People who are new to flying, many of them children, want a very small quadcopter that they can fly indoors and that shows on a phone what it sees. The product is a ready-to-fly nano quadcopter with a fixed WiFi camera. It will bump into walls and furniture, so the blades must not be the first thing to touch a flat wall. Whatever breaks or wears most must come off and go back on by hand. The pilot must be able to tell front from rear in the air. On the shelf, the top should have a metallic shine.

The aircraft charges from the maker's existing USB lead (4.2 V, 0.25 A), which has a two-pole plug. The matching board socket is 1.9 mm high.

The maker moulds small plastic parts. Its tools open in one direction, without side slides, and main sections under about 0.5 mm do not fill dependably. Assembly and soldering are done by hand on simple fixtures.

| Target or limit | Value |
|---|---|
| Yearly volume | 100,000 |
| Size, everything fitted | at most 80 × 80 × 30 mm |
| Flying mass | at most 20 g |
| Supply | 3.7 V nominal |
| Power at full throttle | 12 W |
| Hovering time on a charge | 5 minutes |
| Full-throttle lift near the end of a charge | at least 1.3 times the weight |
| Live picture | 0.3 megapixel |
| Control range, in the open | 25 m |
| Power to all rotors cut after one is blocked | within 50 ms |
| Pull to remove parts replaced by hand | at most 40 N |

**Design reasoning**

**What 20 g and 80 mm leave for the rotors**

At the mass limit each rotor lifts 5 g in a hover. The bigger the propeller, the slower it can turn, but it has to fit within 80 mm together with its protection.

I choose 30 mm propellers with motors 32 mm apart, which leaves 2 mm between neighbouring tips. With a thrust coefficient of 0.105, the hover speed at 20 g is √(0.049 N / (0.105 × 1.2 × 0.03⁴)) = 693 rev/s, or 41,600 rpm. A 25 mm propeller would need (30/25)² times that, about 60,000 rpm. That takes 60,000 / 22,000 + 0.4 A × 1.1 Ω = 3.2 V at the motor, nearly all that a run-down cell of 3.6 V can deliver, and leaves almost nothing to climb with. A 35 mm propeller with the same gaps makes the aircraft 82 mm wide.

**Direct drive, with little to spare at the top**

Hover torque at 40,000 rpm is 0.082 × 1.2 × 667² × 0.03⁵ / 2π = 0.17 mN m, and about 0.18 at 20 g. A bought 6 × 15 mm coreless motor gives 0.2 lasting and 0.33 peak, so it needs no gears. At 54,000 rpm on a full cell the torque is 0.31 to 0.32 mN m, so full throttle is for short bursts. The motor's own bronze bushes carry the shaft. Diagonal pairs turn the same way, which gives yaw control without another moving part.

Near the end of a charge the motors reach about 48,000 rpm. Four rotors then lift 4 × 0.105 × 1.2 × 800² × 0.03⁴ = 0.26 N, or 1.33 times a 20 g aircraft.

**The circuit board is the frame**

A small board in the middle of a moulded frame would need eight long motor leads, and lamps on wires. Instead, a 0.8 mm FR4 board reaches out along all four arms and ends in a ring round each motor. The leads stop on the nearest arm, and the lamps sit on the board.

Two 0.9 mm ABS shells clamp the board. Four spigots on the canopy locate it, and four 1.2 × 5 screws from below pull the stack together. The screws sit 15.4 mm from the middle and the motors 22.6 mm, so a clip at each pod holds the seam closed further out. Each clip bends 0.22 mm to pass its lug.

**Holding a motor that gets pushed and pulled**

Changing a propeller loads the motor along its axis. Upward, the can meets a 0.9 mm lip in the canopy's collar. Downward, two ledges on the lower shell's legs stand 0.15 mm below the end cap. Three crush ribs in the collar, 5.9 mm between them, centre the 6 mm can. The lower tube has a 6.1 mm bore and only steadies it, so the two shells do not fight over its position.

**Guards that break alone**

Guards moulded into the canopy would scrap it, with four motors pressed in, when one spoke breaks. A single ring round the aircraft would be lost whole in the same way. I use four identical PA6 guards, each pressed over a collar, keyed by a tooth and held by a 0.2 mm barb.

Each hoop covers 182° on the outer side. A flat wall meets it at least 4.3 mm before the blade tips. The spokes run below the blades, and the tips pass about 1.3 mm from the rising part of the middle spoke.

**Propellers**

They are PA6 with a main thickness of 0.53 mm, set by what the maker's tools fill; the edges taper below that. At 54,000 rpm a blade of about 28 mg with its centre 7.5 mm out pulls with 7 N, or about 5 MPa at its root. Three ribs grip the 1 mm shaft by 0.08 mm. Each hand has one mould, run in white for the front and black for the rear. Pips under the clockwise blades match pips on the belly beside their arms.

**Cell, camera and heat**

The 0.15 Ah, 25C cell delivers 3.75 A, and the controller limits the total to 3.5 A. The cell lies under the board in a belly box. A foam pad presses it to the floor, and polyester tape shields it from the parts above.

The bought 16 mm video board sits over the flight board, against eight ribs in the canopy. A silicone pad pushes it up there and leads heat from its image processor into the flight board. The lens axis lies on the canopy's rim, so both shells close round the camera and neither needs a slide.

The switch is rated 0.3 A and the motors together draw about ten times that, so it only works a transistor. The charging socket connects to the cell only with the switch off.

**Leads and antennas**

Motor leads leave the end cap downward, turn, and rise through a duct on the inner side of each pod. A short flexible circuit, folded in a Z, joins camera and video board. Each radio has 31 mm of wire, a quarter of the 122 mm wavelength, laid inside the plastic body. No lead crosses a moving joint.

**Moulding without slides**

The openings for switch, vent, charging plug and camera all start at a shell's rim. The window for each guard's barb opens into the hollow arm, where the core forms it. The guards part along the middle of their oval bars, and their barb strips from the tool. The canopy gets its shine from metallic lacquer, with the collars masked to keep their fit. The lower shell stays white so that the lamps show through. Pads and tape are die cut.

**Assembly and service**

1. Solder all leads on a fixture while both faces of the board are open, then test the set.
2. Press the set into the upturned canopy, with a dab of adhesive for the camera.
3. Fit the lower shell until it clips, and drive the screws.
4. Turn the aircraft over, then push on guards and propellers.

For repair, the screws come out and a 3 × 0.6 mm gap under each clip takes a pry tool. The cell is soldered, so owners cannot change it.

**Check against the brief**

- **Volume, 100,000:** not shown yet. Every moulded piece comes from a mould without slides; hand soldering sets the pace, and its time per aircraft must be worked out.
- **Size:** met, 72 × 72 × 25.6 mm over the guards, within 80 × 80 × 30 mm.
- **Mass:** met by estimate. The budget is 16.6 g, and a count of the pieces gives nearer 17.9 g, of 20 g allowed. To be weighed.
- **Supply:** met, one 3.7 V cell.
- **Power:** missed. (4 × 0.77 + 0.16 + 0.05) A × 3.7 V = 12.2 W at the nominal voltage, before the lamps; a fresh cell at 4.2 V can briefly give up to 13.8 W. The controller's limit of 3.5 A must follow the cell's voltage: 12 W / 3.7 V = 3.24 A at the nominal voltage, and 12 W / 4.2 V = 2.85 A on a fresh cell. To be tested.
- **Hover:** 0.15 Ah / 1.5 A is 6 minutes to empty at the expected mass, so 5 minutes leaves a sixth. At 20 g hardly anything would be left. To be tested.
- **Lift:** about 1.3 at 20 g, right at the limit, and about 1.5 at 17.9 g, by calculation. Blades this small may reach a coefficient of only 0.06, and lift would then be about 1.1 at the expected mass, even though the motors would turn faster, and miss the target. A thrust stand must settle this before release; if the coefficient is that low, the blades need more chord or pitch, and the hovering time a new sum.
- **Picture:** met, with a 0.3 megapixel camera.
- **Range:** to be tested.
- **Blocked rotor:** the firmware is asked for 20 ms. To be tested.
- **Removal pull:** missed for guards at their tightest fit. The pull is about 20 N for a guard and 25 N for a propeller, which rises to 34 N at its tightest fit. A guard at its tightest fit may pass 40 N, so the guard's bore must be opened until the tightest pair comes off below that. Pull tests have to show by how much, and whether the loosest guards then still stay on in a bump: they have 0.05 mm of play even now and hang on their barb alone. The model that follows doesn't have the wider bore yet.
- **Changed by hand:** guards and propellers are. The motors' brushes and the cell wear too but are soldered in; a life test must show that they outlast the rest, or they need plugs and a hatch.
- **Charging lead:** met by size: the shell's 2.2 mm window takes the 1.9 mm two-pole socket, which isn't in the model yet. The cell's maker must confirm that it bears 0.25 A, or 1.7C.
- **Front and rear:** by propeller colour. Whether it shows on spinning blades must be tried in the air; if not, the lamps need two colours.
- **Metallic shine:** met, by the lacquer on the canopy.
- **Flat wall:** met for first contact. A hard bump can still bend the thin hoop into the blade, and then the controller must stop the rotors. Hoops of 144° would leave a gap of about 15 mm between neighbouring guards, open to thin objects, a child's finger among them. At 182° the gap is 3.7 mm, or 4.5 mm with the play in the guards' keys, and the thinnest finger that toy tests reckon with is 5.6 mm. Thinner things still get through, and a finger pushed in hard can still spread two hoops. The longer stretch between spokes also bends about half as far again in the same bump. How far it bends at full speed must be worked out, and the 1.1 mm bar widened if it reaches the blade. Above and below, the rotors stay open to fingers, and there only the cut after a blocked rotor limits the harm. That hazard stays open: tests must show that the blades can't injure a child's finger, or the guards need bars there. The extra length of the hoops costs 0.08 g in all.

design.py (build123d, millimetres) builds the pieces and their assembly, and ends with product, the parts list, where each made piece names the folder of its shop programs. Its other words: bodies: what moves as one, the first standing still; joins: how the copies of a body hold; joints: a tree, each at 0 in the pose drawn; holds_by: the pair that keeps a setting, or hand, or load; stops: copies that meet at the end of a range; cables: drawn only; order: each copy with the way it comes from, and how far; show: about six seconds of the product at work; yearly: how many are made in a year; spec: the ratings, loads, sizes and flows of such a product; drives: what moves each axis; balances: it walks, flies, swims or balances; tolerances: datums, sizes and fits that matter, by piece.

FILE: design.py
"""Nano quadcopter with WiFi camera. The camera looks toward -y, so the aircraft's left is +x."""

from functools import cache
from math import copysign, cos, hypot, radians, sin, sqrt, tan

from build123d import *


# Airframe
ROTOR_SPACING = 32
ARM = ROTOR_SPACING / sqrt(2)  # from the middle to each motor
ARM_ANGLES = (45, 135, 225, 315)
WALL = 0.9
BOARD_Z, BOARD_T = 12.2, 0.8
SEAM_Z = BOARD_Z + BOARD_T  # the canopy's rim and the lens axis
WAIST, FLANK_R = 10.9, 16.7  # four hollow flanks give the cross its outline
POD_R = 4.6
POD_ROOM_R = POD_R - WALL

# Canopy
DOME = ((0, 21.3), (3.5, 20.95), (7, 19.95), (11, 18.8), (15, 17.9), (19, 17.45), (ARM, 17.35))  # radius, height
FLANK_LEAN = 6
SCOOP_CENTRE, SCOOP_R, SCOOP_Z, SCOOP_HOLLOW = 29.5, 15.4, 23.7, 7.9  # the hollow band between wall and dome is part of a torus
CREASE_R = 0.4
SHOULDER_R, SHOULDER_Z = 4.35, 17.7
COLLAR_D, COLLAR_Z = 7.8, 20.6  # the guard's seat, a full wall round the motor
LIP_T, LIP_HOLE_D = 0.9, 4.4  # the motor's stop
SEAT_BORE_D, RIB_D, RIB_L = 6.04, 0.8, 2.6  # three crush ribs centre the motor
KEY_W = 1.4  # a gap in the lip clocks the guard
CATCH_H, CATCH_SPAN = 1, 28  # a window at the collar's foot takes the guard's barb
LUG_R, LUG_H, LUG_SPAN = 4.92, 0.6, 30  # the clip's loop hooks over it
PERCH_T, PERCH_OFFSET, PERCH_LEDGE, PERCH_DROP = 0.9, 6.2, 1, 1.3  # eight stepped ribs seat and centre the video board
CHEEK_T, CHEEK_RIB_D, CHEEK_GRIP = 0.9, 0.5, 0.08  # two cheeks with crush ribs grip the camera head
BREATHER_D, BREATHER_RADIUS, BREATHER_ARM = 1.1, 8.3, 135  # the small hole on the rear right arm
KNOB_WINDOW_W, KNOB_WINDOW_H = 3.6, 1.6
VENT_W, VENT_H = 10.8, 2.1  # in the tail

# Nose
NOSE_W, NOSE_H, NOSE_Y, NOSE_CORNER = 7.4, 7, 11.8, 0.5
SNOUT_D, SNOUT_Y, SNOUT_ROUND = 6.6, 13.3, 0.9
CHIN_W = 9.8  # the lower shell rises past the board on both sides of the nose

# Lower shell
BOWL_Z, BOWL_ROUND, BOWL_LEAN = 9.2, 1.2, 6
BELLY_W, BELLY_Z, BELLY_CORNER, BELLY_ROUND, BELLY_DRAFT = 20.3, 2, 2, 0.6, 1
BELLY_L, BELLY_LEAD_IN = 22.1, 0.5  # 1 mm to spare along the cell
TUBE_R = 3.9
TUBE_Z, FOOT_R = 5.4, 3.5
LEG_W, FOOT_W, LEG_INNER_R = 3.4, 2.8, 2.45  # each leg has a ledge under the motor's end cap
DUCT_W, DUCT_REACH = 3.3, 5  # the motor leads' channel on the inner side of each tube
DUCT_WALL, DUCT_LEAD_IN = 0.85, 0.3
CLIP_R, CLIP_T, CLIP_Z, CLIP_FOOT_Z = 4.7, 0.95, 15.1, 10.5
CLIP_SPAN, CLIP_WINDOW_SPAN, CLIP_WINDOW_CORNER = 106, 74, 0.5
CLIP_PLAY, CLIP_RAMP_W, CLIP_RAMP_H = 0.25, 0.5, 0.7
CLIP_WINDOW_Z = SEAM_Z + LUG_H + CLIP_PLAY
PRY_W, PRY_H = 3, 0.6  # a gap in the rim under each clip
SOCKET_WINDOW_W, SOCKET_WINDOW_H = 5.6, 2.2  # for the charging socket, a JST SHL of two poles, 1.9 high
PIP_D, PIP_H, BELLY_PIP_RADIUS, BLADE_PIP_RADIUS = 1, 0.2, 10.5, 3.2  # pips under the clockwise propellers and by their arms tell which goes where

# Screws: thread-forming, 1.2 x 5, from below
SCREW_RADIUS = 15.4
SCREW_D, SCREW_L, SCREW_HEAD_D, SCREW_HEAD_H = 1.2, 5, 2.3, 1
PILOT_D, PILOT_Z, CLEARANCE_D = 0.95, 16.8, 1.4
POCKET_W, POCKET_L = 2.6, 3.9  # the head's pocket lies across the arm, which keeps the walls even
SCREW_SEAT_Z = BOARD_Z - 1
BOSS_D, SPIGOT_D, SPIGOT_L, SEAT_D = 2.9, 2.1, 0.6, 4.2

# Guard, with heights from the underside of its cap
CAP_D = 8.8
CAP_T, CAP_HOLE_D = 0.6, 4.3
CAP_GRIP, CAP_NAIL_GAP = 0.03, 0.2
BARB, BARB_Z, BARB_SPAN, BARB_BACK = 0.2, 0.6, 20, 55  # its back lies 35 degrees to the pull: it strips from the mould, and fingers draw the guard off with about 20 N
CAP_H = COLLAR_Z - SHOULDER_Z + CAP_T
HOOP_R, HOOP_CENTRE = 20.8, Vector(-2, 0)  # the hoop is flatter than the propeller's circle
HOOP_Z, HOOP_SPAN, HOOP_CORNER = 6.8, 182, 2.4  # neighbouring hoops end 3.7 mm apart, too close for a child's finger; at exactly 180 the fan would lose its apex
BAR_W, HOOP_H, SPOKE_H, SPOKE_ROOT_H, SPOKE_FLARE = 1.1, 1.3, 1.1, 1.5, 2
MIDDLE_SPOKE_DEEPER = 0.3  # it takes a bump on the corner
SPOKE_ROOT_Z, KNEE_R, KNEE_Z, KNEE_BLEND = 1.1, 17.5, 1.8, 1.8

# Propeller, with heights from the underside of its hub
PROP_Z, PROP_D = 20.5, 30
HUB_D, HUB_H, DIMPLE_D, DIMPLE_H = 3, 4.4, 0.9, 0.2
HUB_BORE_D, HUB_BORE_L = 1.04, 3.3
HUB_RIB_D, HUB_RIB_L, HUB_GRIP = 0.24, 2.2, 0.08  # three crush ribs hold it on the shaft with about 25 N
BLADE_ROOT_Z, BLADE_TIP_Z, BLADE_CHORD, BLADE_WIDEST_R = 2.8, 2.1, 4.5, 7.4
BLADE_ROOT_PITCH, BLADE_TIP_PITCH = 26, 11
BLADE_CAMBER, BLADE_NOSE, BLADE_TAIL = 0.06, 0.15, 0.3  # shares of the chord
BLADE_T, BLADE_TIP_T, BLADE_EDGE_T = 0.53, 0.3, 0.2

# Motor: 6 x 15 coreless, with heights from the face of its can
MOTOR_D, MOTOR_L, CAN_L, CAN_T = 6, 15, 14, 0.25
MOTOR_Z = COLLAR_Z - LIP_T
RIB_GRIP, TUBE_PLAY, MOTOR_END_PLAY = 0.1, 0.1, 0.15
TUBE_BORE_D = MOTOR_D + TUBE_PLAY  # the canopy's ribs hold the can; the tube only steadies it
LEDGE_Z = MOTOR_Z - MOTOR_L - MOTOR_END_PLAY  # takes the push that fits a propeller
SHAFT_D = 1
SHAFT_L = PROP_Z + HUB_BORE_L - MOTOR_Z
STEM_D, STEM_L, MAGNET_D, MAGNET_L, BUSH_D, BUSH_L = 2.2, 10.8, 4.4, 9.4, 1.8, 1.4
WINDING_D, WINDING_T, WINDING_L, WINDING_FLOOR_Z = 5.2, 0.25, 10.4, -11.6
COMMUTATOR_D, COMMUTATOR_Z = 1.6, -13.6
END_CAP_D, END_CAP_L = 5.9, 2.2

# Camera lens
LENS_D, LENS_Y, PUPIL_D = 4.5, 14, 1.6

# Camera head, video board, cell and the switch's body
SENSOR_W, SENSOR_L, SENSOR_Y = 5, 2.2, 10.7
PLAY = 0.1
VIDEO_W, VIDEO_T, SHIELD_W, SHIELD_H, PROCESSOR_W, PROCESSOR_H = 16, 0.8, 8, 1.1, 6, 0.9
VIDEO_Z, VIDEO_PLAY, PROCESSOR_Y = 16.3, 0.15, 0.85
FLEX_SOCKET, FLEX_SOCKET_Y, FLEX_BEND = (7, 2, 1), -3.5, 0.4
VIDEO_PAD_W, VIDEO_PAD_L, VIDEO_PAD_T = 7, 3, 3  # soft gap filler, 3 W/mK, squeezed by 20%: it holds the video board up on its ribs and leads its heat into the flight board's planes
TAPE_W, TAPE_L, TAPE_T = 15.4, 14, 0.2
CELL_W, CELL_L, CELL_T, TERRACE_L, TERRACE_T = 17, 19, 6, 3, 4
CELL_Z = BELLY_Z + WALL
TAPE_Y = -TERRACE_L / 2
CELL_PAD_W, CELL_PAD_T, CELL_PAD_Y, PAD_CORNER = 10, 4, -2.5, 1  # the foam is squeezed by 23%, and by 38% once the cell has swollen
SWITCH_X, SWITCH_BODY, SWITCH_TRAVEL = -8.45, (2.7, 6.7, 1.4), 1.5
SLIDER, KNOB_W, KNOB_L = (1.6, 2.6, 1.0), 1.3, 2.1

# Flight board: holes and solder points
RING_HOLE_D, SPIGOT_HOLE_D = 6.4, 2.3
NOTCH_Y = 9.6
MOTOR_PAD_RADIUS, MOTOR_PAD_GAP = 18.4, 1.4
CELL_PADS = ((-1.3, 8.6), (-3.7, 8.6))
VIDEO_PADS = ((8.8, 2.6), (8.8, 1.3), (8.8, 0))
ANTENNA_PAD = (9, -3.2)

# Each rotor: its name, its arm, its propeller, the blades' angle at rest, and its sense from above (1 is anticlockwise)
ROTORS = (("rear left rotor", 45, "Rear propeller CCW-1", 134, 1), ("rear right rotor", 135, "Rear propeller CW-1", 34, -1),
          ("front right rotor", 225, "Front propeller CCW-1", 124, 1), ("front left rotor", 315, "Front propeller CW-1", 47, -1))

ON_BASE = (Align.CENTER, Align.CENTER, Align.MIN)
HANGING = (Align.CENTER, Align.CENTER, Align.MAX)


def slope(angle):
    return tan(radians(angle))


def at_arms(radius):
    """Four places on the diagonals, each with its x pointing outward."""
    return PolarLocations(radius, 4, start_angle=ARM_ANGLES[0])


def on_arm(angle, radius, z, across=0.0):
    """A point so far out along the arm at that angle."""
    c, s = cos(radians(angle)), sin(radians(angle))
    return radius * c - across * s, radius * s + across * c, z


def turned(*corners, span=360):
    """A solid of revolution about Z through (r, z) or (r, z, corner radius); a sector is centred on +x."""
    with BuildPart() as body:
        with BuildSketch(Plane.XZ.rotated((0, 0, -span / 2 if span < 360 else 0))) as profile:
            Polygon(*[corner[:2] for corner in corners], align=None)
            for r, z, radius in (corner for corner in corners if len(corner) == 3):
                fillet(profile.vertices().sort_by_distance((r, z, 0))[0], radius)
        revolve(axis=Axis.Z, revolution_arc=span)
    return body.part


def window(angle, width, height, rim_z):
    """What is cut from a shell's rim in the flank at that angle; a negative height goes down."""
    with BuildPart() as cut:
        with BuildSketch(Plane.YZ.rotated((0, 0, angle)).offset(WAIST - 2)) as outline:
            narrow = width / 2 - abs(height) * slope(4)
            Polygon((-width / 2, rim_z), (width / 2, rim_z), (narrow, rim_z + height), (-narrow, rim_z + height), align=None)
            fillet([v for v in outline.vertices() if abs(v.Y - rim_z) > PLAY], 0.4)
        extrude(amount=4.5, dir=Vector(1, 0).rotate(Axis.Z, angle))
    return cut.part


@cache
def nose(side):
    """The upper (1) or lower (-1) half of the camera's block and snout."""
    lens_plane = Plane((0, 0, SEAM_Z), x_dir=(1, 0, 0), z_dir=(0, -1, 0))
    with BuildPart() as body:
        with BuildSketch(Plane.XY.offset(SEAM_Z)):
            with Locations((0, -NOSE_Y)):
                Rectangle(NOSE_W, 3, align=(Align.CENTER, Align.MIN))
        extrude(amount=side * NOSE_H / 2, taper=1)
        fillet(body.faces().sort_by(Axis.Z)[-1 if side > 0 else 0].edges().sort_by(Axis.Y)[:3], NOSE_CORNER)
        with Locations(lens_plane):
            add(turned((0, NOSE_Y - 0.8), (SNOUT_D / 2, NOSE_Y - 0.8), (SNOUT_D / 2, SNOUT_Y, SNOUT_ROUND), (0, SNOUT_Y)))
        split(bisect_by=Plane.XY.offset(SEAM_Z), keep=Keep.TOP if side > 0 else Keep.BOTTOM)
    return body.part


@cache
def camera_room():
    with BuildPart() as room:
        with BuildSketch(Plane.XZ.offset(SENSOR_Y + PLAY)):
            with Locations((0, SEAM_Z)):
                Rectangle(SENSOR_W + 2 * PLAY, SENSOR_W + 2 * PLAY)
        extrude(amount=-3)
        with BuildSketch(Plane.XZ.offset(SENSOR_Y)):
            with Locations((0, SEAM_Z)):
                Circle(LENS_D / 2 + PLAY / 2)
        extrude(amount=LENS_Y - SENSOR_Y)
    return room.part


def canopy_cross(inset=0.0):
    """The dome with its flanks and scoops, or what lies so far inside them."""
    base, top = SEAM_Z - bool(inset), DOME[0][1] + 1
    flank = lambda z: FLANK_R + inset + (z - SEAM_Z) * slope(FLANK_LEAN)
    with BuildPart() as body:
        with BuildSketch(Plane.XZ):
            with BuildLine():
                crown = Spline([(r, z - 1.06 * inset) for r, z in DOME], tangents=((1, 0), (1, 0)))
                Polyline(crown @ 1, (ARM, base), (0, base), crown @ 0)
            make_face()
        revolve(axis=Axis.Z)
        with PolarLocations(WAIST + FLANK_R, 4):
            add(turned((0, base - 1), (flank(base - 1), base - 1), (flank(top), top), (0, top)), mode=Mode.SUBTRACT)
        with Locations((0, 0, SCOOP_Z)):
            with PolarLocations(SCOOP_CENTRE, 4):
                Torus(SCOOP_R, SCOOP_HOLLOW + inset, mode=Mode.SUBTRACT)
        if not inset:
            creases = [e for e in body.edges() if (e @ 0.5).Z > SEAM_Z + 2 and 5 < hypot((e @ 0.5).X, (e @ 0.5).Y) < ARM - 1 and e.length > 8]
            fillet(creases, CREASE_R)
    return body.part


def catch_window():
    """It opens into the hollow arm, so the core forms it."""
    foot, top, collar = SHOULDER_Z - 2, SHOULDER_Z + CATCH_H, COLLAR_D / 2
    return turned((collar - 1.3, foot), (collar + 0.25, foot), (collar + 0.05, top), (collar - 1.3, top), span=CATCH_SPAN).rotate(Axis.Z, 180)


@cache
def canopy_room():
    with BuildPart() as room:
        add(canopy_cross(WALL))
        seat = SEAT_BORE_D / 2
        with at_arms(ARM):
            add(turned((0, BOARD_Z - 0.2), (POD_ROOM_R, BOARD_Z - 0.2), (POD_ROOM_R, SEAM_Z), (SHOULDER_R - WALL, SHOULDER_Z - 1.6),
                       (seat, SHOULDER_Z - 0.8), (seat, MOTOR_Z), (0, MOTOR_Z)))
            add(catch_window())
        add(camera_room())
        add(window(180, KNOB_WINDOW_W, KNOB_WINDOW_H, SEAM_Z))
        add(window(90, VENT_W, VENT_H, SEAM_Z))
    return room.part


def perch():
    """A rib over the video board's edge at +x: a ledge to press it against, and a fence with a lead-in."""
    ledge_z, fence = VIDEO_Z + VIDEO_T, VIDEO_W / 2 + VIDEO_PLAY
    inner, outer, foot, top = VIDEO_W / 2 - PERCH_LEDGE, fence + WALL, ledge_z - PERCH_DROP, DOME[0][1]
    with BuildPart() as rib:
        with BuildSketch(Plane.XZ):
            Polygon((inner, top), (inner, ledge_z), (fence, ledge_z), (fence, VIDEO_Z), (fence + 0.35, foot), (outer, foot), (outer + 0.1, top), align=None)
        extrude(amount=PERCH_T / 2, both=True)
    return rib.part


@cache
def cheeks():
    """The walls on both sides of the camera's housing, each with two crush ribs."""
    inner, length = SENSOR_W / 2 + PLAY, SENSOR_L + PLAY
    with BuildPart() as walls:
        with BuildSketch(Plane.XY.offset(SEAM_Z)):
            with Locations((0, SENSOR_L - SENSOR_Y - length / 2)):
                with GridLocations(2 * inner + CHEEK_T, 0, 2, 1):
                    Rectangle(CHEEK_T, length)
        extrude(amount=DOME[0][1] - SEAM_Z, taper=-0.5)
        with Locations((0, SENSOR_L / 2 - SENSOR_Y, SEAM_Z)):
            with GridLocations(SENSOR_W - CHEEK_GRIP + CHEEK_RIB_D, SENSOR_L / 2, 2, 2):
                add(turned((0, 0), (CHEEK_RIB_D / 2 - 0.15, 0), (CHEEK_RIB_D / 2, 0.5), (CHEEK_RIB_D / 2, NOSE_H), (0, NOSE_H)))
    return walls.part


def make_canopy():
    with BuildPart() as canopy:
        add(canopy_cross())
        add(nose(1))
        with at_arms(ARM):
            add(turned((0, SEAM_Z), (POD_R, SEAM_Z), (POD_R - 0.1, SEAM_Z + 2.2, 8), (SHOULDER_R, SHOULDER_Z, 0.3), (COLLAR_D / 2, SHOULDER_Z),
                       (COLLAR_D / 2, COLLAR_Z - 0.3), (COLLAR_D / 2 - 0.3, COLLAR_Z), (0, COLLAR_Z)))
            add(turned((POD_R - 0.4, SEAM_Z), (LUG_R, SEAM_Z), (LUG_R, SEAM_Z + LUG_H), (POD_R - 0.4, SEAM_Z + LUG_H), span=LUG_SPAN))
        add(canopy_room(), mode=Mode.SUBTRACT)
        with BuildSketch(Plane.XY.offset(MOTOR_Z)):
            with at_arms(ARM):
                Circle(LIP_HOLE_D / 2)
                Rectangle(COLLAR_D, KEY_W, align=(Align.MAX, Align.CENTER))
        extrude(amount=LIP_T, mode=Mode.SUBTRACT)
        with BuildSketch(Plane.XY.offset(MOTOR_Z)):
            with at_arms(ARM):
                with PolarLocations((MOTOR_D - RIB_GRIP + RIB_D) / 2, 3):
                    Circle(RIB_D / 2)
        extrude(amount=-RIB_L, taper=0.6)
        with BuildPart():
            with at_arms(SCREW_RADIUS):
                add(turned((0, SEAM_Z - SPIGOT_L), (SPIGOT_D / 2 - 0.15, SEAM_Z - SPIGOT_L), (SPIGOT_D / 2, SEAM_Z - SPIGOT_L + 0.3), (SPIGOT_D / 2, SEAM_Z),
                           (BOSS_D / 2, SEAM_Z), (BOSS_D / 2 + 0.1, SHOULDER_Z), (0, SHOULDER_Z)))
            with PolarLocations(0, 4):
                with GridLocations(0, 2 * PERCH_OFFSET, 1, 2):
                    add(perch())
            add(cheeks())
            add(canopy_cross(WALL / 2), mode=Mode.INTERSECT)
        with at_arms(SCREW_RADIUS):
            add(turned((0, BOARD_Z), (PILOT_D / 2 + 0.02, BOARD_Z), (PILOT_D / 2 - 0.025, PILOT_Z), (0, PILOT_Z)), mode=Mode.SUBTRACT)
        with Locations(on_arm(BREATHER_ARM, BREATHER_RADIUS, VIDEO_Z)):
            Cylinder(BREATHER_D / 2, DOME[0][1] - VIDEO_Z, align=ON_BASE, mode=Mode.SUBTRACT)
    return canopy.part


def bowl(inset=0.0):
    """The cross under the board with the belly box, or what lies so far inside them."""
    floor, top = BOWL_Z + inset, BOARD_Z + bool(inset)
    flank = lambda z: FLANK_R + inset + (BOARD_Z - z) * slope(BOWL_LEAN)
    with BuildPart() as body:
        add(turned((0, floor), (ARM, floor), (ARM, top), (0, top)))
        with PolarLocations(WAIST + FLANK_R, 4):
            add(turned((0, floor - 1), (flank(floor - 1), floor - 1), (flank(top + 1), top + 1), (0, top + 1)), mode=Mode.SUBTRACT)
        fillet([e for e in body.edges().group_by(Axis.Z)[0] if e.length > 10], BOWL_ROUND - inset)
        with BuildPart() as belly:
            with BuildSketch(Plane.XY.offset(BOARD_Z)):
                RectangleRounded(BELLY_W - 2 * inset, BELLY_L - 2 * inset, BELLY_CORNER - inset)
            extrude(amount=BELLY_Z + inset - BOARD_Z, taper=BELLY_DRAFT)
            fillet(belly.edges().group_by(Axis.Z)[0], max(BELLY_ROUND - inset, 0.3))
    return body.part


def duct(inset=0.0):
    with BuildPart() as body:
        with BuildSketch(Plane.XY.offset(TUBE_Z)):
            RectangleRounded(DUCT_REACH - inset, DUCT_W - 2 * inset, 1.2 - inset, align=(Align.MAX, Align.CENTER))
        extrude(amount=BOWL_Z + WALL / 2 + 2 * inset - TUBE_Z, taper=-0.5)
    return body.part


@cache
def pod():
    """One motor's bowl and tube, with its two legs, its duct and its clip."""
    clip_outer = CLIP_R + CLIP_T
    with BuildPart() as body:
        add(turned((0, TUBE_Z), (TUBE_R - 0.04, TUBE_Z), (TUBE_R, BOWL_Z - 0.1), (POD_R - 0.35, BOWL_Z - 0.1, 0.3), (POD_R - 0.05, BOWL_Z + 1.7, 4), (POD_R, BOARD_Z), (0, BOARD_Z)))
        with BuildPart() as legs:
            with BuildSketch(Plane.XZ) as side:
                Polygon((-FOOT_W / 2, 0), (FOOT_W / 2, 0), (LEG_W / 2, TUBE_Z), (-LEG_W / 2, TUBE_Z), align=None)
                fillet(side.vertices().group_by(Axis.Y)[0], 0.6)
            extrude(amount=POD_R, both=True)
            add(turned((LEG_INNER_R + 0.15, 0), (FOOT_R, 0), (TUBE_R - 0.04, TUBE_Z), (LEG_INNER_R, TUBE_Z)), mode=Mode.INTERSECT)
        add(duct())
        with BuildPart() as clip:
            add(turned((POD_R - 0.6, CLIP_FOOT_Z), (clip_outer, BOARD_Z - 0.3), (clip_outer, CLIP_Z), (CLIP_R + CLIP_RAMP_W, CLIP_Z), (CLIP_R, CLIP_Z - CLIP_RAMP_H),
                       (CLIP_R, BOARD_Z), (POD_R - 0.6, BOARD_Z), span=CLIP_SPAN))
            with BuildPart(mode=Mode.SUBTRACT) as opening:
                add(turned((POD_R - 1, BOWL_Z), (POD_R + 2, BOWL_Z), (POD_R + 2, CLIP_WINDOW_Z), (POD_R - 1, CLIP_WINDOW_Z), span=CLIP_WINDOW_SPAN))
                fillet(opening.edges().group_by(Axis.Z)[-1].filter_by(GeomType.LINE), CLIP_WINDOW_CORNER)
            for way in (1, -1):
                with BuildSketch(Plane.YZ.rotated((0, 0, way * CLIP_SPAN / 2))):
                    with Locations((0, CLIP_Z)):
                        Rectangle(1.8, 1.8)
                    with Locations((-way * 0.9, CLIP_Z - 0.9)):
                        Circle(0.9, mode=Mode.SUBTRACT)
                extrude(amount=POD_R + 2, mode=Mode.SUBTRACT)
    return body.part


@cache
def chin():
    """The rim that rises through the board's notch to meet the canopy."""
    with BuildPart() as body:
        with BuildSketch(Plane.XY.offset(BOARD_Z)):
            with Locations((0, -WAIST - FLANK_R)):
                Circle(FLANK_R + WALL)
                Circle(FLANK_R, mode=Mode.SUBTRACT)
            with Locations((0, -WAIST)):
                Rectangle(CHIN_W, 5, mode=Mode.INTERSECT)
        extrude(amount=BOARD_T)
    return body.part


def belly_mouth(inset):
    """The lead-in where the cell's pocket opens into the arms; the flanks keep their wall."""
    floor = BOWL_Z + WALL
    with BuildPart() as mouth:
        with BuildSketch(Plane.XY.offset(floor + PLAY)):
            RectangleRounded(BELLY_W + 2 * (BELLY_LEAD_IN - inset), BELLY_L + 2 * (BELLY_LEAD_IN - inset), BELLY_CORNER + BELLY_LEAD_IN - inset)
        extrude(amount=-2.5 * BELLY_LEAD_IN, taper=30)
        with PolarLocations(WAIST + FLANK_R, 4):
            Cylinder(FLANK_R + inset + 0.4, BOARD_Z, align=ON_BASE, mode=Mode.SUBTRACT)
    return mouth.part


def duct_mouth():
    with BuildPart() as mouth:
        with BuildSketch(Plane.XY.offset(BOWL_Z + WALL + PLAY)):
            RectangleRounded(DUCT_REACH - DUCT_WALL + DUCT_LEAD_IN, DUCT_W + 2 * (DUCT_LEAD_IN - DUCT_WALL), 0.8, align=(Align.MAX, Align.CENTER))
        extrude(amount=-3 * DUCT_LEAD_IN, taper=30)
    return mouth.part


@cache
def lower_room():
    top = SEAM_Z + 0.2
    with BuildPart() as room:
        add(bowl(WALL))
        add(belly_mouth(WALL))
        with at_arms(ARM):
            add(turned((0, LEDGE_Z), (MOTOR_D / 2, LEDGE_Z), (TUBE_BORE_D / 2, TUBE_Z), (TUBE_BORE_D / 2 + 0.03, BOWL_Z - 0.6), (TUBE_BORE_D / 2 + PLAY, BOWL_Z + 0.3), (POD_ROOM_R - 0.25, BOWL_Z + 1.2), (POD_ROOM_R, BOARD_Z), (POD_ROOM_R, top), (0, top)))
            add(duct(DUCT_WALL))
            add(duct_mouth())
            with Locations((POD_R - 0.6, 0, BOARD_Z - PRY_H)):
                Box(2, PRY_W, PRY_H, align=ON_BASE)
        add(camera_room())
        add(window(180, SOCKET_WINDOW_W, -SOCKET_WINDOW_H, BOARD_Z))
    return room.part


def pip():
    """It hangs from z = 0."""
    return turned((0, -PIP_H), (PIP_D / 2 - PIP_H, -PIP_H), (PIP_D / 2 + PIP_H / 2, PIP_H / 2), (0, PIP_H / 2))


def screw_way():
    with BuildPart() as way:
        with BuildSketch(Plane.XY.offset(SCREW_SEAT_Z)):
            SlotOverall(POCKET_L, POCKET_W, rotation=90)
        extrude(amount=BOWL_Z - PLAY - SCREW_SEAT_Z, taper=-0.5)
        with Locations((0, 0, SCREW_SEAT_Z)):
            Cylinder(CLEARANCE_D / 2, BOARD_Z - SCREW_SEAT_Z, align=ON_BASE)
    return way.part


def make_lower_shell():
    with BuildPart() as shell:
        add(bowl())
        add(chin())
        add(nose(-1))
        with at_arms(ARM):
            add(pod())
        add(lower_room(), mode=Mode.SUBTRACT)
        with BuildPart():
            with BuildSketch(Plane.XY.offset(BOARD_Z)):
                with at_arms(SCREW_RADIUS):
                    SlotOverall(SEAT_D + 3, SEAT_D, rotation=90)
            extrude(amount=BOWL_Z + WALL / 2 + PLAY - BOARD_Z, taper=-1)
            add(bowl(WALL / 2), mode=Mode.INTERSECT)
        with at_arms(SCREW_RADIUS):
            add(screw_way(), mode=Mode.SUBTRACT)
        with Locations(*[on_arm(angle, BELLY_PIP_RADIUS, BELLY_Z) for _, angle, _, _, sense in ROTORS if sense < 0]):
            add(pip())
    return shell.part


def spoke_z(r):
    """The height of a guard's middle surface at r from the hoop's centre: almost level out to a knee, then up to the hoop."""
    inner = (KNEE_Z - SPOKE_ROOT_Z) / (KNEE_R - CAP_D / 2)
    outer = (HOOP_Z - KNEE_Z) / (HOOP_R - KNEE_R)
    past = r - KNEE_R
    rise = max(past, 0) if abs(past) >= KNEE_BLEND else (past + KNEE_BLEND) ** 2 / (4 * KNEE_BLEND)
    return KNEE_Z + inner * past + (outer - inner) * rise


def oval(middle, wide, high):
    """An ellipse through middle +- wide and middle +- high, as two halves that meet at top and bottom."""
    turns = [radians(a) for a in range(0, 181, 30)]
    halves = [Edge.make_spline([middle + wide * (way * sin(t)) + high * cos(t) for t in turns], [wide * way, wide * -way], parameters=turns, scale=False) for way in (1, -1)]
    return Face(Wire(halves))


def bar_section(place, heading, width, height):
    """An oval across a guard's bar, whose widest points lie on the middle surface."""
    across = Vector(-heading.Y, heading.X).normalized() * width / 2
    low, high = (spoke_z((place + way * across - HOOP_CENTRE).length) for way in (-1, 1))
    behind, ahead = (spoke_z((place + way * heading.normalized() * PLAY - HOOP_CENTRE).length) for way in (-1, 1))
    climb = hypot(1, (ahead - behind) / (2 * PLAY))  # a bar that climbs keeps its depth square to its run
    return oval(place + Vector(0, 0, (low + high) / 2), across + Vector(0, 0, (high - low) / 2), Vector(0, 0, climb * height / 2))


def make_guard():
    root = CAP_D / 2 - 0.4
    with BuildSketch() as fan:
        Polygon((0, 0), *(Vector(4 * HOOP_R, 0).rotate(Axis.Z, way * HOOP_SPAN / 2) for way in (-1, 0, 1)), align=None)
        with Locations(Location(HOOP_CENTRE, 180)):
            Circle(HOOP_R, mode=Mode.INTERSECT)
        fillet(fan.vertices().sort_by_distance((0, 0, 0))[1:], HOOP_CORNER)
        Circle(root, mode=Mode.SUBTRACT)
    loop = Wire([e for e in fan.edges() if (e @ 0.5).length > root + 1])
    risen = lambda place: max(((place - HOOP_CENTRE).length - KNEE_R) / (HOOP_R - KNEE_R), 0)
    spoke_h = lambda place: SPOKE_H + (SPOKE_ROOT_H - SPOKE_H) * max((KNEE_R + HOOP_CENTRE.X - place.length) / (KNEE_R + HOOP_CENTRE.X - root), 0)
    outer = [(loop @ (k / 60), loop % (k / 60)) for k in range(61)]
    middle = [Vector(root + (HOOP_R + HOOP_CENTRE.X - 0.1 - root) * k / 16, 0) for k in range(17)]
    with BuildPart() as guard:
        loft([bar_section(place, heading, BAR_W, spoke_h(place) + (HOOP_H - SPOKE_H) * risen(place)) for place, heading in outer])
        loft([bar_section(place, Vector(1, 0), BAR_W + SPOKE_FLARE * risen(place) ** 4, (spoke_h(place) + MIDDLE_SPOKE_DEEPER) * (1 - 0.6 * risen(place) ** 2)) for place in middle])
        add(turned((0, 0), (CAP_D / 2 - CAP_NAIL_GAP, 0), (CAP_D / 2, CAP_NAIL_GAP), (CAP_D / 2, SPOKE_ROOT_Z + 1.1), (CAP_D / 2 - 0.05, CAP_H, 0.5), (0, CAP_H)))
        bore = (COLLAR_D - CAP_GRIP) / 2
        add(turned((0, 0), (bore + 0.1, 0), (bore, 0.4), (bore, CAP_H - CAP_T), (CAP_HOLE_D / 2, CAP_H - CAP_T), (CAP_HOLE_D / 2, CAP_H), (0, CAP_H)), mode=Mode.SUBTRACT)
        with Locations((-(bore + LIP_HOLE_D / 2) / 2 - PLAY, 0, CAP_H - CAP_T)):
            Box(bore - LIP_HOLE_D / 2, KEY_W - 2 * PLAY, LIP_T - 2 * PLAY, align=HANGING)
        with Locations(Rotation(0, 0, 180)):
            add(turned((bore + 0.2, 0), (bore - BARB, BARB_Z), (bore - BARB, BARB_Z + PLAY), (bore + 0.2, BARB_Z + PLAY + (BARB + 0.2) * slope(BARB_BACK)), span=BARB_SPAN))
    return guard.part


def blade_z(r, y):
    """The height of a blade's camber surface; the leading edge is at +y."""
    out = r / (PROP_D / 2)
    pitch = BLADE_ROOT_PITCH + (BLADE_TIP_PITCH - BLADE_ROOT_PITCH) * out
    return BLADE_ROOT_Z + (BLADE_TIP_Z - BLADE_ROOT_Z) * out + y * slope(pitch) - 4 * BLADE_CAMBER * y ** 2 / BLADE_CHORD


def blade_half_t(r, aft):
    """Half the thickness at that share of the chord: a round nose, and a tail and a tip that thin out."""
    full = BLADE_T + (BLADE_TIP_T - BLADE_T) * (2 * r / PROP_D) ** 10
    nose, tail = max(1 - aft / BLADE_NOSE, 0), max(1 - (1 - aft) / BLADE_TAIL, 0)
    return (full * sqrt(1 - nose ** 2) - (full - BLADE_EDGE_T) * tail ** 2) / 2


def blade_section(angle):
    """The blade's plan is an ellipse; this is its section, a cambered plate, at that angle of the ellipse."""
    r = BLADE_WIDEST_R + (PROP_D / 2 - BLADE_WIDEST_R) * sin(radians(angle))
    chord = BLADE_CHORD * cos(radians(angle))
    steps = [k / 12 for k in range(-12, 13)]  # from the trailing edge along the underside, round the nose and back over the top
    points = [(r, y := chord * (0.5 - u ** 2), blade_z(r, y) + copysign(blade_half_t(r, u ** 2), u)) for u in steps]
    return Face(Wire([Edge.make_spline(points, parameters=steps), Edge.make_line(points[-1], points[0])]))


@cache
def make_propeller_ccw():
    with BuildPart() as blade:
        loft([blade_section(angle) for angle in range(-66, 85, 10)])
    with BuildPart() as propeller:
        with BuildSketch(Plane.XZ):
            with BuildLine():
                side = Polyline((0, HUB_H), (0, 0), (HUB_D / 2 - 0.05, 0), (HUB_D / 2, 1), (HUB_D / 2, HUB_H - HUB_D / 2))
                RadiusArc(side @ 0, side @ 1, HUB_D / 2)
            make_face()
        revolve(axis=Axis.Z)
        with PolarLocations(0, 2):
            add(blade.part)
        add(turned((0, HUB_H - DIMPLE_H), (DIMPLE_D / 2 - 0.1, HUB_H - DIMPLE_H), (DIMPLE_D / 2, HUB_H), (0, HUB_H)), mode=Mode.SUBTRACT)
        add(turned((0, 0), (HUB_BORE_D / 2 + 0.2, 0), (HUB_BORE_D / 2, 0.3), (HUB_BORE_D / 2, HUB_BORE_L), (0, HUB_BORE_L)), mode=Mode.SUBTRACT)
        with Locations((0, 0, HUB_BORE_L)):
            with PolarLocations((SHAFT_D - HUB_GRIP + HUB_RIB_D) / 2, 3):
                add(turned((0, 0), (0, -HUB_RIB_L - 0.4), (HUB_RIB_D / 2 - 0.07, -HUB_RIB_L - 0.4), (HUB_RIB_D / 2, -HUB_RIB_L), (HUB_RIB_D / 2, 0)))
    return propeller.part


def make_propeller_cw():
    with BuildPart() as propeller:
        add(mirror(make_propeller_ccw(), about=Plane.XZ, mode=Mode.PRIVATE))
        under = blade_z(BLADE_PIP_RADIUS, 0) - BLADE_T / 2
        with PolarLocations(BLADE_PIP_RADIUS, 2):
            with Locations(Location((0, 0, under), (-BLADE_ROOT_PITCH, 0, 0))):
                add(pip())
    return propeller.part


def make_flight_board():
    with BuildPart() as board:
        with BuildSketch() as outline:
            Circle(ARM)
            with PolarLocations(WAIST + FLANK_R, 4):
                Circle(FLANK_R, mode=Mode.SUBTRACT)
            with at_arms(ARM):
                Circle(POD_R - PLAY)
            fillet(outline.vertices(), 1)
            with Locations((0, -NOTCH_Y)):
                RectangleRounded(CHIN_W + 4 * PLAY, 5, 0.5, align=(Align.CENTER, Align.MAX), mode=Mode.SUBTRACT)
            with Locations((0, SENSOR_L + PLAY - SENSOR_Y)):
                RectangleRounded(SENSOR_W + 1.1, 5, 0.5, align=(Align.CENTER, Align.MAX), mode=Mode.SUBTRACT)
            with at_arms(ARM):
                Circle(RING_HOLE_D / 2, mode=Mode.SUBTRACT)
            with at_arms(SCREW_RADIUS):
                Circle(SPIGOT_HOLE_D / 2, mode=Mode.SUBTRACT)
        extrude(amount=BOARD_T)
    return board.part


def pad(width, length, thickness):
    with BuildPart() as piece:
        with BuildSketch():
            RectangleRounded(width, length, PAD_CORNER)
        extrude(amount=thickness)
    return piece.part


def make_cell_pad():
    return pad(CELL_PAD_W, CELL_PAD_W, CELL_PAD_T)


def make_video_pad():
    return pad(VIDEO_PAD_W, VIDEO_PAD_L, VIDEO_PAD_T)


def make_insulating_tape():
    return pad(TAPE_W, TAPE_L, TAPE_T)


def make_motor_can():
    """The drawn steel shell, with the stem that carries magnet and bushes."""
    r, stem_end = MOTOR_D / 2, -STEM_L
    return turned((BUSH_D / 2, 0), (r, 0, 0.3), (r, -CAN_L), (r - CAN_T, -CAN_L), (r - CAN_T, -0.4), (STEM_D / 2, -0.4), (STEM_D / 2, stem_end), (BUSH_D / 2, stem_end))


def ring(outer_d, inner_d, length):
    with BuildPart() as piece:
        with BuildSketch():
            Circle(outer_d / 2)
            Circle(inner_d / 2, mode=Mode.SUBTRACT)
        extrude(amount=-length)
    return piece.part


def make_motor_magnet():
    return ring(MAGNET_D, STEM_D, MAGNET_L)


def make_motor_bush():
    return ring(BUSH_D, SHAFT_D + 0.04, BUSH_L)


def make_motor_shaft():
    end = COMMUTATOR_Z - 0.4
    return turned((0, SHAFT_L), (SHAFT_D / 2 - 0.15, SHAFT_L), (SHAFT_D / 2, SHAFT_L - 0.15), (SHAFT_D / 2, end), (0, end))


def make_motor_winding():
    """The self-supporting cup, with its hub and commutator."""
    r, floor, mouth = WINDING_D / 2, WINDING_FLOOR_Z, WINDING_FLOOR_Z + WINDING_L
    return turned((r, mouth), (r, floor - 0.5), (COMMUTATOR_D / 2, floor - 0.5), (COMMUTATOR_D / 2, COMMUTATOR_Z), (SHAFT_D / 2, COMMUTATOR_Z), (SHAFT_D / 2, floor + 0.6),
                  (STEM_D / 2, floor + 0.6), (STEM_D / 2, floor), (r - WINDING_T, floor), (r - WINDING_T, mouth))


def make_motor_end_cap():
    plug, top = MOTOR_D / 2 - CAN_T, END_CAP_L - MOTOR_L
    with BuildPart() as cap:
        add(turned((0, -MOTOR_L), (END_CAP_D / 2, -MOTOR_L, 0.1), (END_CAP_D / 2, -CAN_L), (plug, -CAN_L), (plug, top), (plug - 0.6, top), (plug - 0.6, top - 1.25), (0, top - 1.25)))
        with Locations((0, 0, top - 0.5)):
            with GridLocations(0, COMMUTATOR_D + 0.15, 1, 2):
                Box(2 * plug - 1, 0.15, 0.3)  # brushes
    return cap.part


def make_camera_head():
    """Sensor housing and lens barrel, looking along +z from the housing's shoulder."""
    length = LENS_Y - SENSOR_Y
    with BuildPart() as head:
        Box(SENSOR_W, SENSOR_W, SENSOR_L, align=HANGING)
        add(turned((0, 0), (LENS_D / 2, 0), (LENS_D / 2, length, 0.2), (PUPIL_D / 2 + 0.3, length), (PUPIL_D / 2, length - 0.25), (PUPIL_D / 2, length - 1), (0, length - 1)))
    return head.part


def make_camera_lens():
    return turned((0, 0), (PUPIL_D / 2, 0), (PUPIL_D / 2, 0.75, 0.3), (0, 0.8))


def make_video_board():
    with BuildPart() as module:
        with BuildSketch():
            RectangleRounded(VIDEO_W, VIDEO_W, 1)
        extrude(amount=VIDEO_T)
        with Locations((0, 0, VIDEO_T)):
            Box(SHIELD_W, SHIELD_W, SHIELD_H, align=ON_BASE)  # WiFi transceiver under its can
            with Locations((5.8, 2, 0), (-5.8, -2, 0)):
                Box(2, 2.5, 0.6, align=ON_BASE)  # crystal and regulator
        with Locations((0, PROCESSOR_Y, 0)):
            Box(PROCESSOR_W, PROCESSOR_W, PROCESSOR_H, align=HANGING)  # image processor
        with Locations((0, FLEX_SOCKET_Y, 0)):
            Box(*FLEX_SOCKET, align=HANGING)
    return module.part


def make_cell():
    with BuildPart() as cell:
        with BuildSketch():
            RectangleRounded(CELL_W, CELL_L, 1.2)
        extrude(amount=CELL_T)
        fillet(cell.edges().filter_by(Plane.XY), 0.8)
        with Locations((0, CELL_L / 2, TERRACE_T)):  # the taped end, with tabs and protection
            Box(CELL_W, 2 * TERRACE_L, CELL_T, align=ON_BASE, mode=Mode.SUBTRACT)
    return cell.part


def make_power_switch():
    with BuildPart() as body:
        Box(*SWITCH_BODY, align=ON_BASE)
        with Locations((0, 0, SWITCH_BODY[2] / 2)):
            Box(SLIDER[0] + PLAY, SLIDER[1] + SWITCH_TRAVEL, SLIDER[2] + PLAY, mode=Mode.SUBTRACT)
            Box(SWITCH_BODY[0], KNOB_W + SWITCH_TRAVEL + 2 * PLAY, SLIDER[2] + PLAY, align=(Align.MAX, Align.CENTER, Align.CENTER), mode=Mode.SUBTRACT)
    return body.part


def make_switch_knob():
    with BuildPart() as knob:
        Box(*SLIDER)
        Box(SWITCH_BODY[0] / 2 + KNOB_L, KNOB_W, SLIDER[2], align=(Align.MAX, Align.CENTER, Align.CENTER))
    return knob.part


def make_screw():
    """Pan head, cross recess, for plastics."""
    with BuildPart() as screw:
        add(turned((0, -SCREW_L), (0.1, -SCREW_L), (SCREW_D / 2, 0.96 - SCREW_L), (SCREW_D / 2, 0), (SCREW_HEAD_D / 2, 0), (SCREW_HEAD_D / 2, SCREW_HEAD_H, 0.42), (0, SCREW_HEAD_H)))
        with Locations((0, 0, SCREW_HEAD_H)):
            with PolarLocations(0, 2, angular_range=180):
                Box(1.3, 0.3, 0.55, align=HANGING, mode=Mode.SUBTRACT)
    return screw.part

if __name__ == "__main__":
    guard, ccw, cw, screw = make_guard(), make_propeller_ccw(), make_propeller_cw(), make_screw()
    can, magnet, bush, shaft, winding, end_cap = make_motor_can(), make_motor_magnet(), make_motor_bush(), make_motor_shaft(), make_motor_winding(), make_motor_end_cap()
    motors = [Location(on_arm(a, ARM, MOTOR_Z), (0, 0, a)) for a in ARM_ANGLES]
    hubs = [Location(on_arm(a, ARM, PROP_Z), (0, 0, blades)) for _, a, _, blades, _ in ROTORS]
    assembly = Compound(children=[
        Location() * make_canopy(),  # Canopy-1
        Location() * make_lower_shell(),  # Lower shell-1
        Location((0, 0, BOARD_Z)) * make_flight_board(),  # Flight board-1
        *[Location(on_arm(a, ARM, SHOULDER_Z), (0, 0, a)) * guard for a in ARM_ANGLES],  # Guard
        hubs[0] * ccw,  # Rear propeller CCW-1
        hubs[1] * cw,  # Rear propeller CW-1
        hubs[2] * ccw,  # Front propeller CCW-1
        hubs[3] * cw,  # Front propeller CW-1
        *[place * can for place in motors],  # Motor can
        *[place * Location((0, 0, MAGNET_L - STEM_L)) * magnet for place in motors],  # Motor magnet
        *[place * Location((0, 0, z)) * bush for place in motors for z in (0, BUSH_L - STEM_L)],  # Motor bush
        *[place * end_cap for place in motors],  # Motor end cap
        *[place * shaft for place in motors],  # Motor shaft
        *[place * winding for place in motors],  # Motor winding
        Location((0, -SENSOR_Y, SEAM_Z), (90, 0, 0)) * make_camera_head(),  # Camera head-1
        Location((0, 1 - LENS_Y, SEAM_Z), (90, 0, 0)) * make_camera_lens(),  # Camera lens-1
        Location((0, 0, VIDEO_Z)) * make_video_board(),  # Video board-1
        Location((0, PROCESSOR_Y, SEAM_Z)) * make_video_pad(),  # Video pad-1
        Location((0, 0, CELL_Z)) * make_cell(),  # Cell-1
        Location((0, CELL_PAD_Y, BOARD_Z - CELL_PAD_T)) * make_cell_pad(),  # Cell pad-1
        Location((0, TAPE_Y, CELL_Z + CELL_T)) * make_insulating_tape(),  # Insulating tape-1
        Location((SWITCH_X, 0, SEAM_Z)) * make_power_switch(),  # Power switch-1
        Location((SWITCH_X, SWITCH_TRAVEL / 2, SEAM_Z + SWITCH_BODY[2] / 2)) * make_switch_knob(),  # Switch knob-1
        *[Location(on_arm(a, SCREW_RADIUS, SCREW_SEAT_Z), (180, 0, 0)) * screw for a in ARM_ANGLES],  # Screw
    ])

MOTOR = "coreless brushed DC motor 6 x 15, 3.7 V, 2 W, 22000 rpm/V, 1.1 ohm, 1 mm shaft, sintered bushes, with leads"
CAMERA = "camera head 0.3 megapixel, 2.8 V, with lens and flexible circuit"
SWITCH = "slide switch SPDT 6.7 x 2.7, 0.3 A, side knob, with detent"
UP, DOWN, AFT, AHEAD, ACROSS = [0, 0, 1], [0, 0, -1], [0, 1, 0], [0, -1, 0], [-1, 0, 0]
FOUR = (1, 2, 3, 4)
# Thrust and power coefficients of the blade: 0.105 and 0.082. It hovers at 40000 rpm, on 0.17 mN m and 0.44 A a motor.
TOP_RPM = 54000  # on a full cell: 0.32 mN m and 0.77 A a motor


def wire(d, colour, *way):
    return {"d": d, "finish": f"{colour} plastic", "through": [["frame", list(point), list(heading)] for point, heading in way]}


def motor_lead(angle, side, colour):
    """Down from the end cap, round and up the pod's duct to the board."""
    end, across, duct_radius = MOTOR_Z - MOTOR_L, side * 0.3, ARM - MOTOR_D / 2 - 0.6
    bend = 1.3
    return wire(0.4, colour, (on_arm(angle, duct_radius + 2 * bend, end, across), DOWN), (on_arm(angle, duct_radius + bend, end - bend, across), on_arm(angle, -1, 0)),
                (on_arm(angle, duct_radius, end, across), UP), (on_arm(angle, duct_radius, BOWL_Z, across), UP), (on_arm(angle, MOTOR_PAD_RADIUS, BOARD_Z, side * MOTOR_PAD_GAP / 2), UP))


def cell_lead(x, y, start_y, colour):
    """From the far end of the cell's protection circuit along its taped end to the board: long enough to solder with the cell folded out behind the tail."""
    start, terrace, bend = CELL_W / 2 - 0.7, CELL_Z + TERRACE_T, 2.5
    run = terrace + bend
    return wire(0.8, colour, ((start, start_y, terrace), UP), ((start - bend, start_y, run), ACROSS), ((x + bend, start_y, run), ACROSS), ((x, y, BOARD_Z), UP))


def video_lead(x, y, colour):
    """A loop, so that the video board folds out to the side while its leads are soldered."""
    bend, end = 1.3, VIDEO_W / 2 - 1
    low = SEAM_Z + bend + PLAY
    return wire(0.4, colour, ((x, y, SEAM_Z), UP), ((x - bend, y, low), ACROSS), ((end - bend, y, low), ACROSS), ((end - 2 * bend, y, VIDEO_Z), UP))


def camera_flex():
    """9 mm of flexible circuit, folded in a Z between the camera head and its socket."""
    mouth, top = FLEX_SOCKET_Y - FLEX_SOCKET[1] / 2, VIDEO_Z - FLEX_SOCKET[2] / 2
    rear, front, level = mouth - 1, mouth - 2.2, lambda k: top - k * FLEX_BEND
    way = ((SENSOR_L - SENSOR_Y, 4, AFT), (rear, 4, AFT), (rear + FLEX_BEND, 3, UP), (rear, 2, AHEAD), (front, 2, AHEAD), (front - FLEX_BEND, 1, UP), (front, 0, AFT), (mouth, 0, AFT))
    return wire(0.12, "orange", *[((0, y, level(k)), heading) for y, k, heading in way])


def antenna(start, heading, x, y, z, end_y):
    """A quarter wave of insulated wire, laid round three sides of the body at height z."""
    bend = 2.2
    return wire(0.4, "grey", (start, heading), ((x, start[1] + bend, z), AFT), ((x, y - bend, z), AFT), ((x - bend, y, z), ACROSS),
                ((bend - x, y, z), ACROSS), ((-x, y - bend, z), AHEAD), ((-x, end_y, z), AHEAD))


def motor_parts(n):
    return [f"Motor {part}-{n}" for part in ("can", "magnet", "end cap", "shaft", "winding")] + [f"Motor bush-{2 * n - 1}", f"Motor bush-{2 * n}"]


product = {
    "name": "Nano quadcopter toy drone with WiFi camera",
    "yearly": 100000,
    "pieces": {
        "Canopy": {"folder": "canopy", "material": "ABS", "finish": "#1b2454 metallic paint"},  # a mirror-bright tinted lacquer
        "Lower shell": {"folder": "lower_shell", "material": "ABS", "finish": "white plastic"},
        "Guard": {"folder": "guard", "material": "PA6", "finish": "#f1f3ea plastic"},
        "Front propeller CCW": {"folder": "propeller_ccw", "material": "PA6", "finish": "#f1f3ea plastic"},
        "Front propeller CW": {"folder": "propeller_cw", "material": "PA6", "finish": "#f1f3ea plastic"},
        "Rear propeller CCW": {"folder": "propeller_ccw", "material": "PA6", "finish": "black plastic"},
        "Rear propeller CW": {"folder": "propeller_cw", "material": "PA6", "finish": "black plastic"},
        "Flight board": {"folder": "flight_board", "material": "FR4", "finish": "#b5302a plastic"},
        "Cell pad": {"folder": "cell_pad", "material": "foam", "finish": "black foam"},
        "Video pad": {"folder": "video_pad", "material": "silicone", "finish": "grey rubber"},  # a thermally conductive grade
        "Insulating tape": {"folder": "insulating_tape", "material": "PET", "finish": "#d9a21b plastic"},
        "Motor can": {"bought": MOTOR, "material": "steel DC01", "finish": "nickel", "grams": 0.55},
        "Motor magnet": {"bought": MOTOR, "material": "neodymium magnet", "finish": "dark grey paint", "grams": 0.6},
        "Motor bush": {"bought": MOTOR, "material": "sintered bronze", "finish": "bronze", "grams": 0.015},
        "Motor end cap": {"bought": MOTOR, "material": "PA6", "finish": "white plastic", "grams": 0.04},
        "Motor shaft": {"bought": MOTOR, "material": "stainless steel 420", "finish": "steel", "grams": 0.1},
        "Motor winding": {"bought": MOTOR, "material": "copper", "finish": "copper", "grams": 0.18},
        "Camera head": {"bought": CAMERA, "material": "PC", "finish": "black plastic", "grams": 0.2},
        "Camera lens": {"bought": CAMERA, "material": "acrylic", "finish": "#27345e plastic", "grams": 0.01},
        "Video board": {"bought": "WiFi video module 16 x 16, 2.4 GHz, 3.7 V 0.6 W", "material": "FR4", "finish": "#1d6b3a paint", "grams": 0.9},
        # The protection circuit in the cell's taped end reads the thermistor itself, so two leads suffice
        "Cell": {"bought": "lithium polymer battery 601719, 3.7 V 0.15 Ah 25C, with protection circuit and thermistor", "finish": "aluminium", "grams": 3.8},
        "Power switch": {"bought": SWITCH, "material": "stainless steel 304", "finish": "steel", "grams": 0.05},
        "Switch knob": {"bought": SWITCH, "material": "PA6", "finish": "#b8935a plastic", "grams": 0.01},
        "Screw": {"bought": "TAPPING 1.2x5"},
    },
    "bodies": {"frame": ["Lower shell-1"], "switch knob": ["Switch knob-1"],
               **{name: [f"Motor shaft-{n}", f"Motor winding-{n}", propeller] for n, (name, _, propeller, _, _) in zip(FOUR, ROTORS)}},
    "joins": [["Canopy-1", "Lower shell-1", "snap"],
              # Pads and tape are self-adhesive; the cell's pad on both faces, so that the cell stays in place while the shell closes
              ["Video pad-1", "Flight board-1", "glue"], ["Video pad-1", "Video board-1", "glue"],
              ["Cell pad-1", "Flight board-1", "glue"], ["Cell pad-1", "Insulating tape-1", "glue"], ["Insulating tape-1", "Cell-1", "glue"],
              # The cheeks' ribs grip the camera's housing and set it level; a dab of adhesive fixes its barrel in the snout
              ["Camera head-1", "Canopy-1", "glue"],
              ["Power switch-1", "Flight board-1", "solder"],
              *[[f"Motor can-{n}", "Canopy-1", "press"] for n in FOUR],
              *[[f"Guard-{n}", "Canopy-1", how] for n in FOUR for how in ("press", "snap")],
              *[[propeller, f"Motor shaft-{n}", "press"] for n, (_, _, propeller, _, _) in zip(FOUR, ROTORS)]],
    "joints": [*[{"name": name, "type": "hinge", "on": "frame", "moves": name, "at": on_arm(angle, ARM, MOTOR_Z), "axis": UP} for name, angle, _, _, _ in ROTORS],
               {"name": "power", "type": "slide", "on": "frame", "moves": "switch knob", "at": [SWITCH_X, 0, SEAM_Z + SWITCH_BODY[2] / 2], "axis": AHEAD,
                "range": [0, SWITCH_TRAVEL], "holds_by": ["Switch knob-1", "Power switch-1"]}],
    "stops": [{"joint": "power", "at": end, "between": ["Switch knob-1", "Power switch-1"]} for end in (0, SWITCH_TRAVEL)],
    # The peak is the torque at 0.8 A. A blocked motor would draw 2.7 A: the controller reads the supply current on the shunt R23,
    # holds it to 3.5 A, and stops all rotors within 20 ms when it lies 0.5 A over what the throttles call for
    "drives": [{"joint": name, "by": [f"Motor can-{n}", f"Motor shaft-{n}"], "rated": 0.0002, "peak": 0.00033, "speed": 6 * TOP_RPM, "brake": False}
               for n, (name, *_) in zip(FOUR, ROTORS)],
    "balances": True,
    # Rails
    #   VBAT   cell, 3.7 V, 3.75 A lasting, by the red and black leads to J1. The charger (4.2 V, 0.25 A) and its lamp are in the USB lead that is
    #          sold with it; its socket J2 reaches the cell only with the power switch off
    #   VSW    VBAT through Q5, which the power switch turns on (the only hardware stop), and the shunt R23. Motors 4 x 0.8 A, video board 0.2 A
    #   +2V8   from VSW by U4, 50 mA: controller U1, inertial sensor U2 (I2C), radio U3 (SPI), shunt amplifier U5
    # Loads
    #   motors 1 to 4   VSW and the low-side switches Q1 to Q4, by two leads each to M1 to M4
    #   video board     VSW, ground and serial commands by three leads from J3; it feeds the camera head through the flexible circuit
    #   four LEDs       VSW and the low-side switch Q6, on the board
    #   antennas        31 mm of wire from the radio and from the video board
    "cables": [*[motor_lead(angle, side, colour) for _, angle, _, _, sense in ROTORS for side, colour in zip((1, -1), ("white", "black") if sense > 0 else ("red", "blue"))],
               *[cell_lead(x, y, y + step, colour) for (x, y), step, colour in zip(CELL_PADS, (0.3, -0.9), ("red", "black"))],
               *[video_lead(x, y, colour) for (x, y), colour in zip(VIDEO_PADS, ("red", "black", "yellow"))],
               camera_flex(),
               antenna((*ANTENNA_PAD, BOARD_Z), DOWN, 8.2, 6.4, CELL_Z + CELL_T + 1, 2.4),
               antenna((5.6, -5.2, VIDEO_Z + VIDEO_T), UP, 5.6, 5.6, VIDEO_Z + VIDEO_T + 1.4, -4.6)],
    # Every lead is soldered and the camera is plugged in on a fixture, with both faces of the board open; the tested set then goes into the canopy
    "order": [{"put": ["Canopy-1"]},
              {"group": "electronics", "steps": [{"put": ["Flight board-1"]},
                                                 {"put": ["Power switch-1", "Switch knob-1"], "from": UP, "travel": 10},
                                                 *[{"put": motor_parts(n), "from": DOWN, "travel": 25} for n in FOUR],
                                                 {"put": ["Cell pad-1"], "from": DOWN, "travel": 10},
                                                 {"group": "taped cell", "steps": [{"put": ["Cell-1"]}, {"put": ["Insulating tape-1"], "from": UP, "travel": 10}]},
                                                 {"put": ["@taped cell"], "from": DOWN, "travel": 15},
                                                 {"put": ["Video pad-1"], "from": UP, "travel": 10},
                                                 {"put": ["Video board-1"], "from": UP, "travel": 10},
                                                 {"put": ["Camera head-1", "Camera lens-1"], "from": AHEAD, "travel": 10}]},
              {"put": ["@electronics"], "from": DOWN, "travel": 25},
              {"put": ["Lower shell-1"], "from": DOWN, "travel": 20},
              {"put": [f"Screw-{n}" for n in FOUR], "from": DOWN, "travel": 20},
              {"put": [f"Guard-{n}" for n in FOUR], "from": UP, "travel": 12},
              {"put": [propeller for _, _, propeller, _, _ in ROTORS], "from": UP, "travel": 10}],
    "show": [{"move": {"power": SWITCH_TRAVEL}, "seconds": 0.6}, {"light": True, "seconds": 0.4},
             {"move": {name: sense * 360 for name, _, _, _, sense in ROTORS}, "seconds": 1.2},
             {"move": {name: sense * 2160 for name, _, _, _, sense in ROTORS}, "seconds": 2, "steady": True},
             {"move": {name: sense * 3960 + 360 for name, _, _, _, sense in ROTORS}, "seconds": 2, "steady": True}],
    # The moulds are trimmed to the fits of guard, motor and propeller; a bore's band holds for the circle between its crush ribs too
    "tolerances": {"Canopy": {"features": [*[{"at": on_arm(a, ARM + COLLAR_D / 2, COLLAR_Z - 1.5), "size": [-0.04, 0.05]} for a in ARM_ANGLES],
                                           *[{"at": on_arm(a, ARM, MOTOR_Z - RIB_L / 2), "d": SEAT_BORE_D, "size": [-0.03, 0.05]} for a in ARM_ANGLES]]},
                   **{f"{end} propeller {hand}": {"features": [{"at": [0, 0, HUB_BORE_L / 2], "d": HUB_BORE_D, "size": [-0.03, 0.03]}]}
                      for end in ("Front", "Rear") for hand in ("CCW", "CW")},
                   "Lower shell": {"features": [{"at": on_arm(a, ARM + TUBE_BORE_D / 2, TUBE_Z + 1.5), "size": [-0.05, 0.05]} for a in ARM_ANGLES]},
                   "Guard": {"features": [{"at": [(COLLAR_D - CAP_GRIP) / 2, 0, CAP_H / 2], "size": [-0.05, 0.04]}]}},
    "spec": {"size": [70, 70, 27], "grams": 16.6, "volts": 3.7, "watts": 12, "run_hours": 0.083},
}
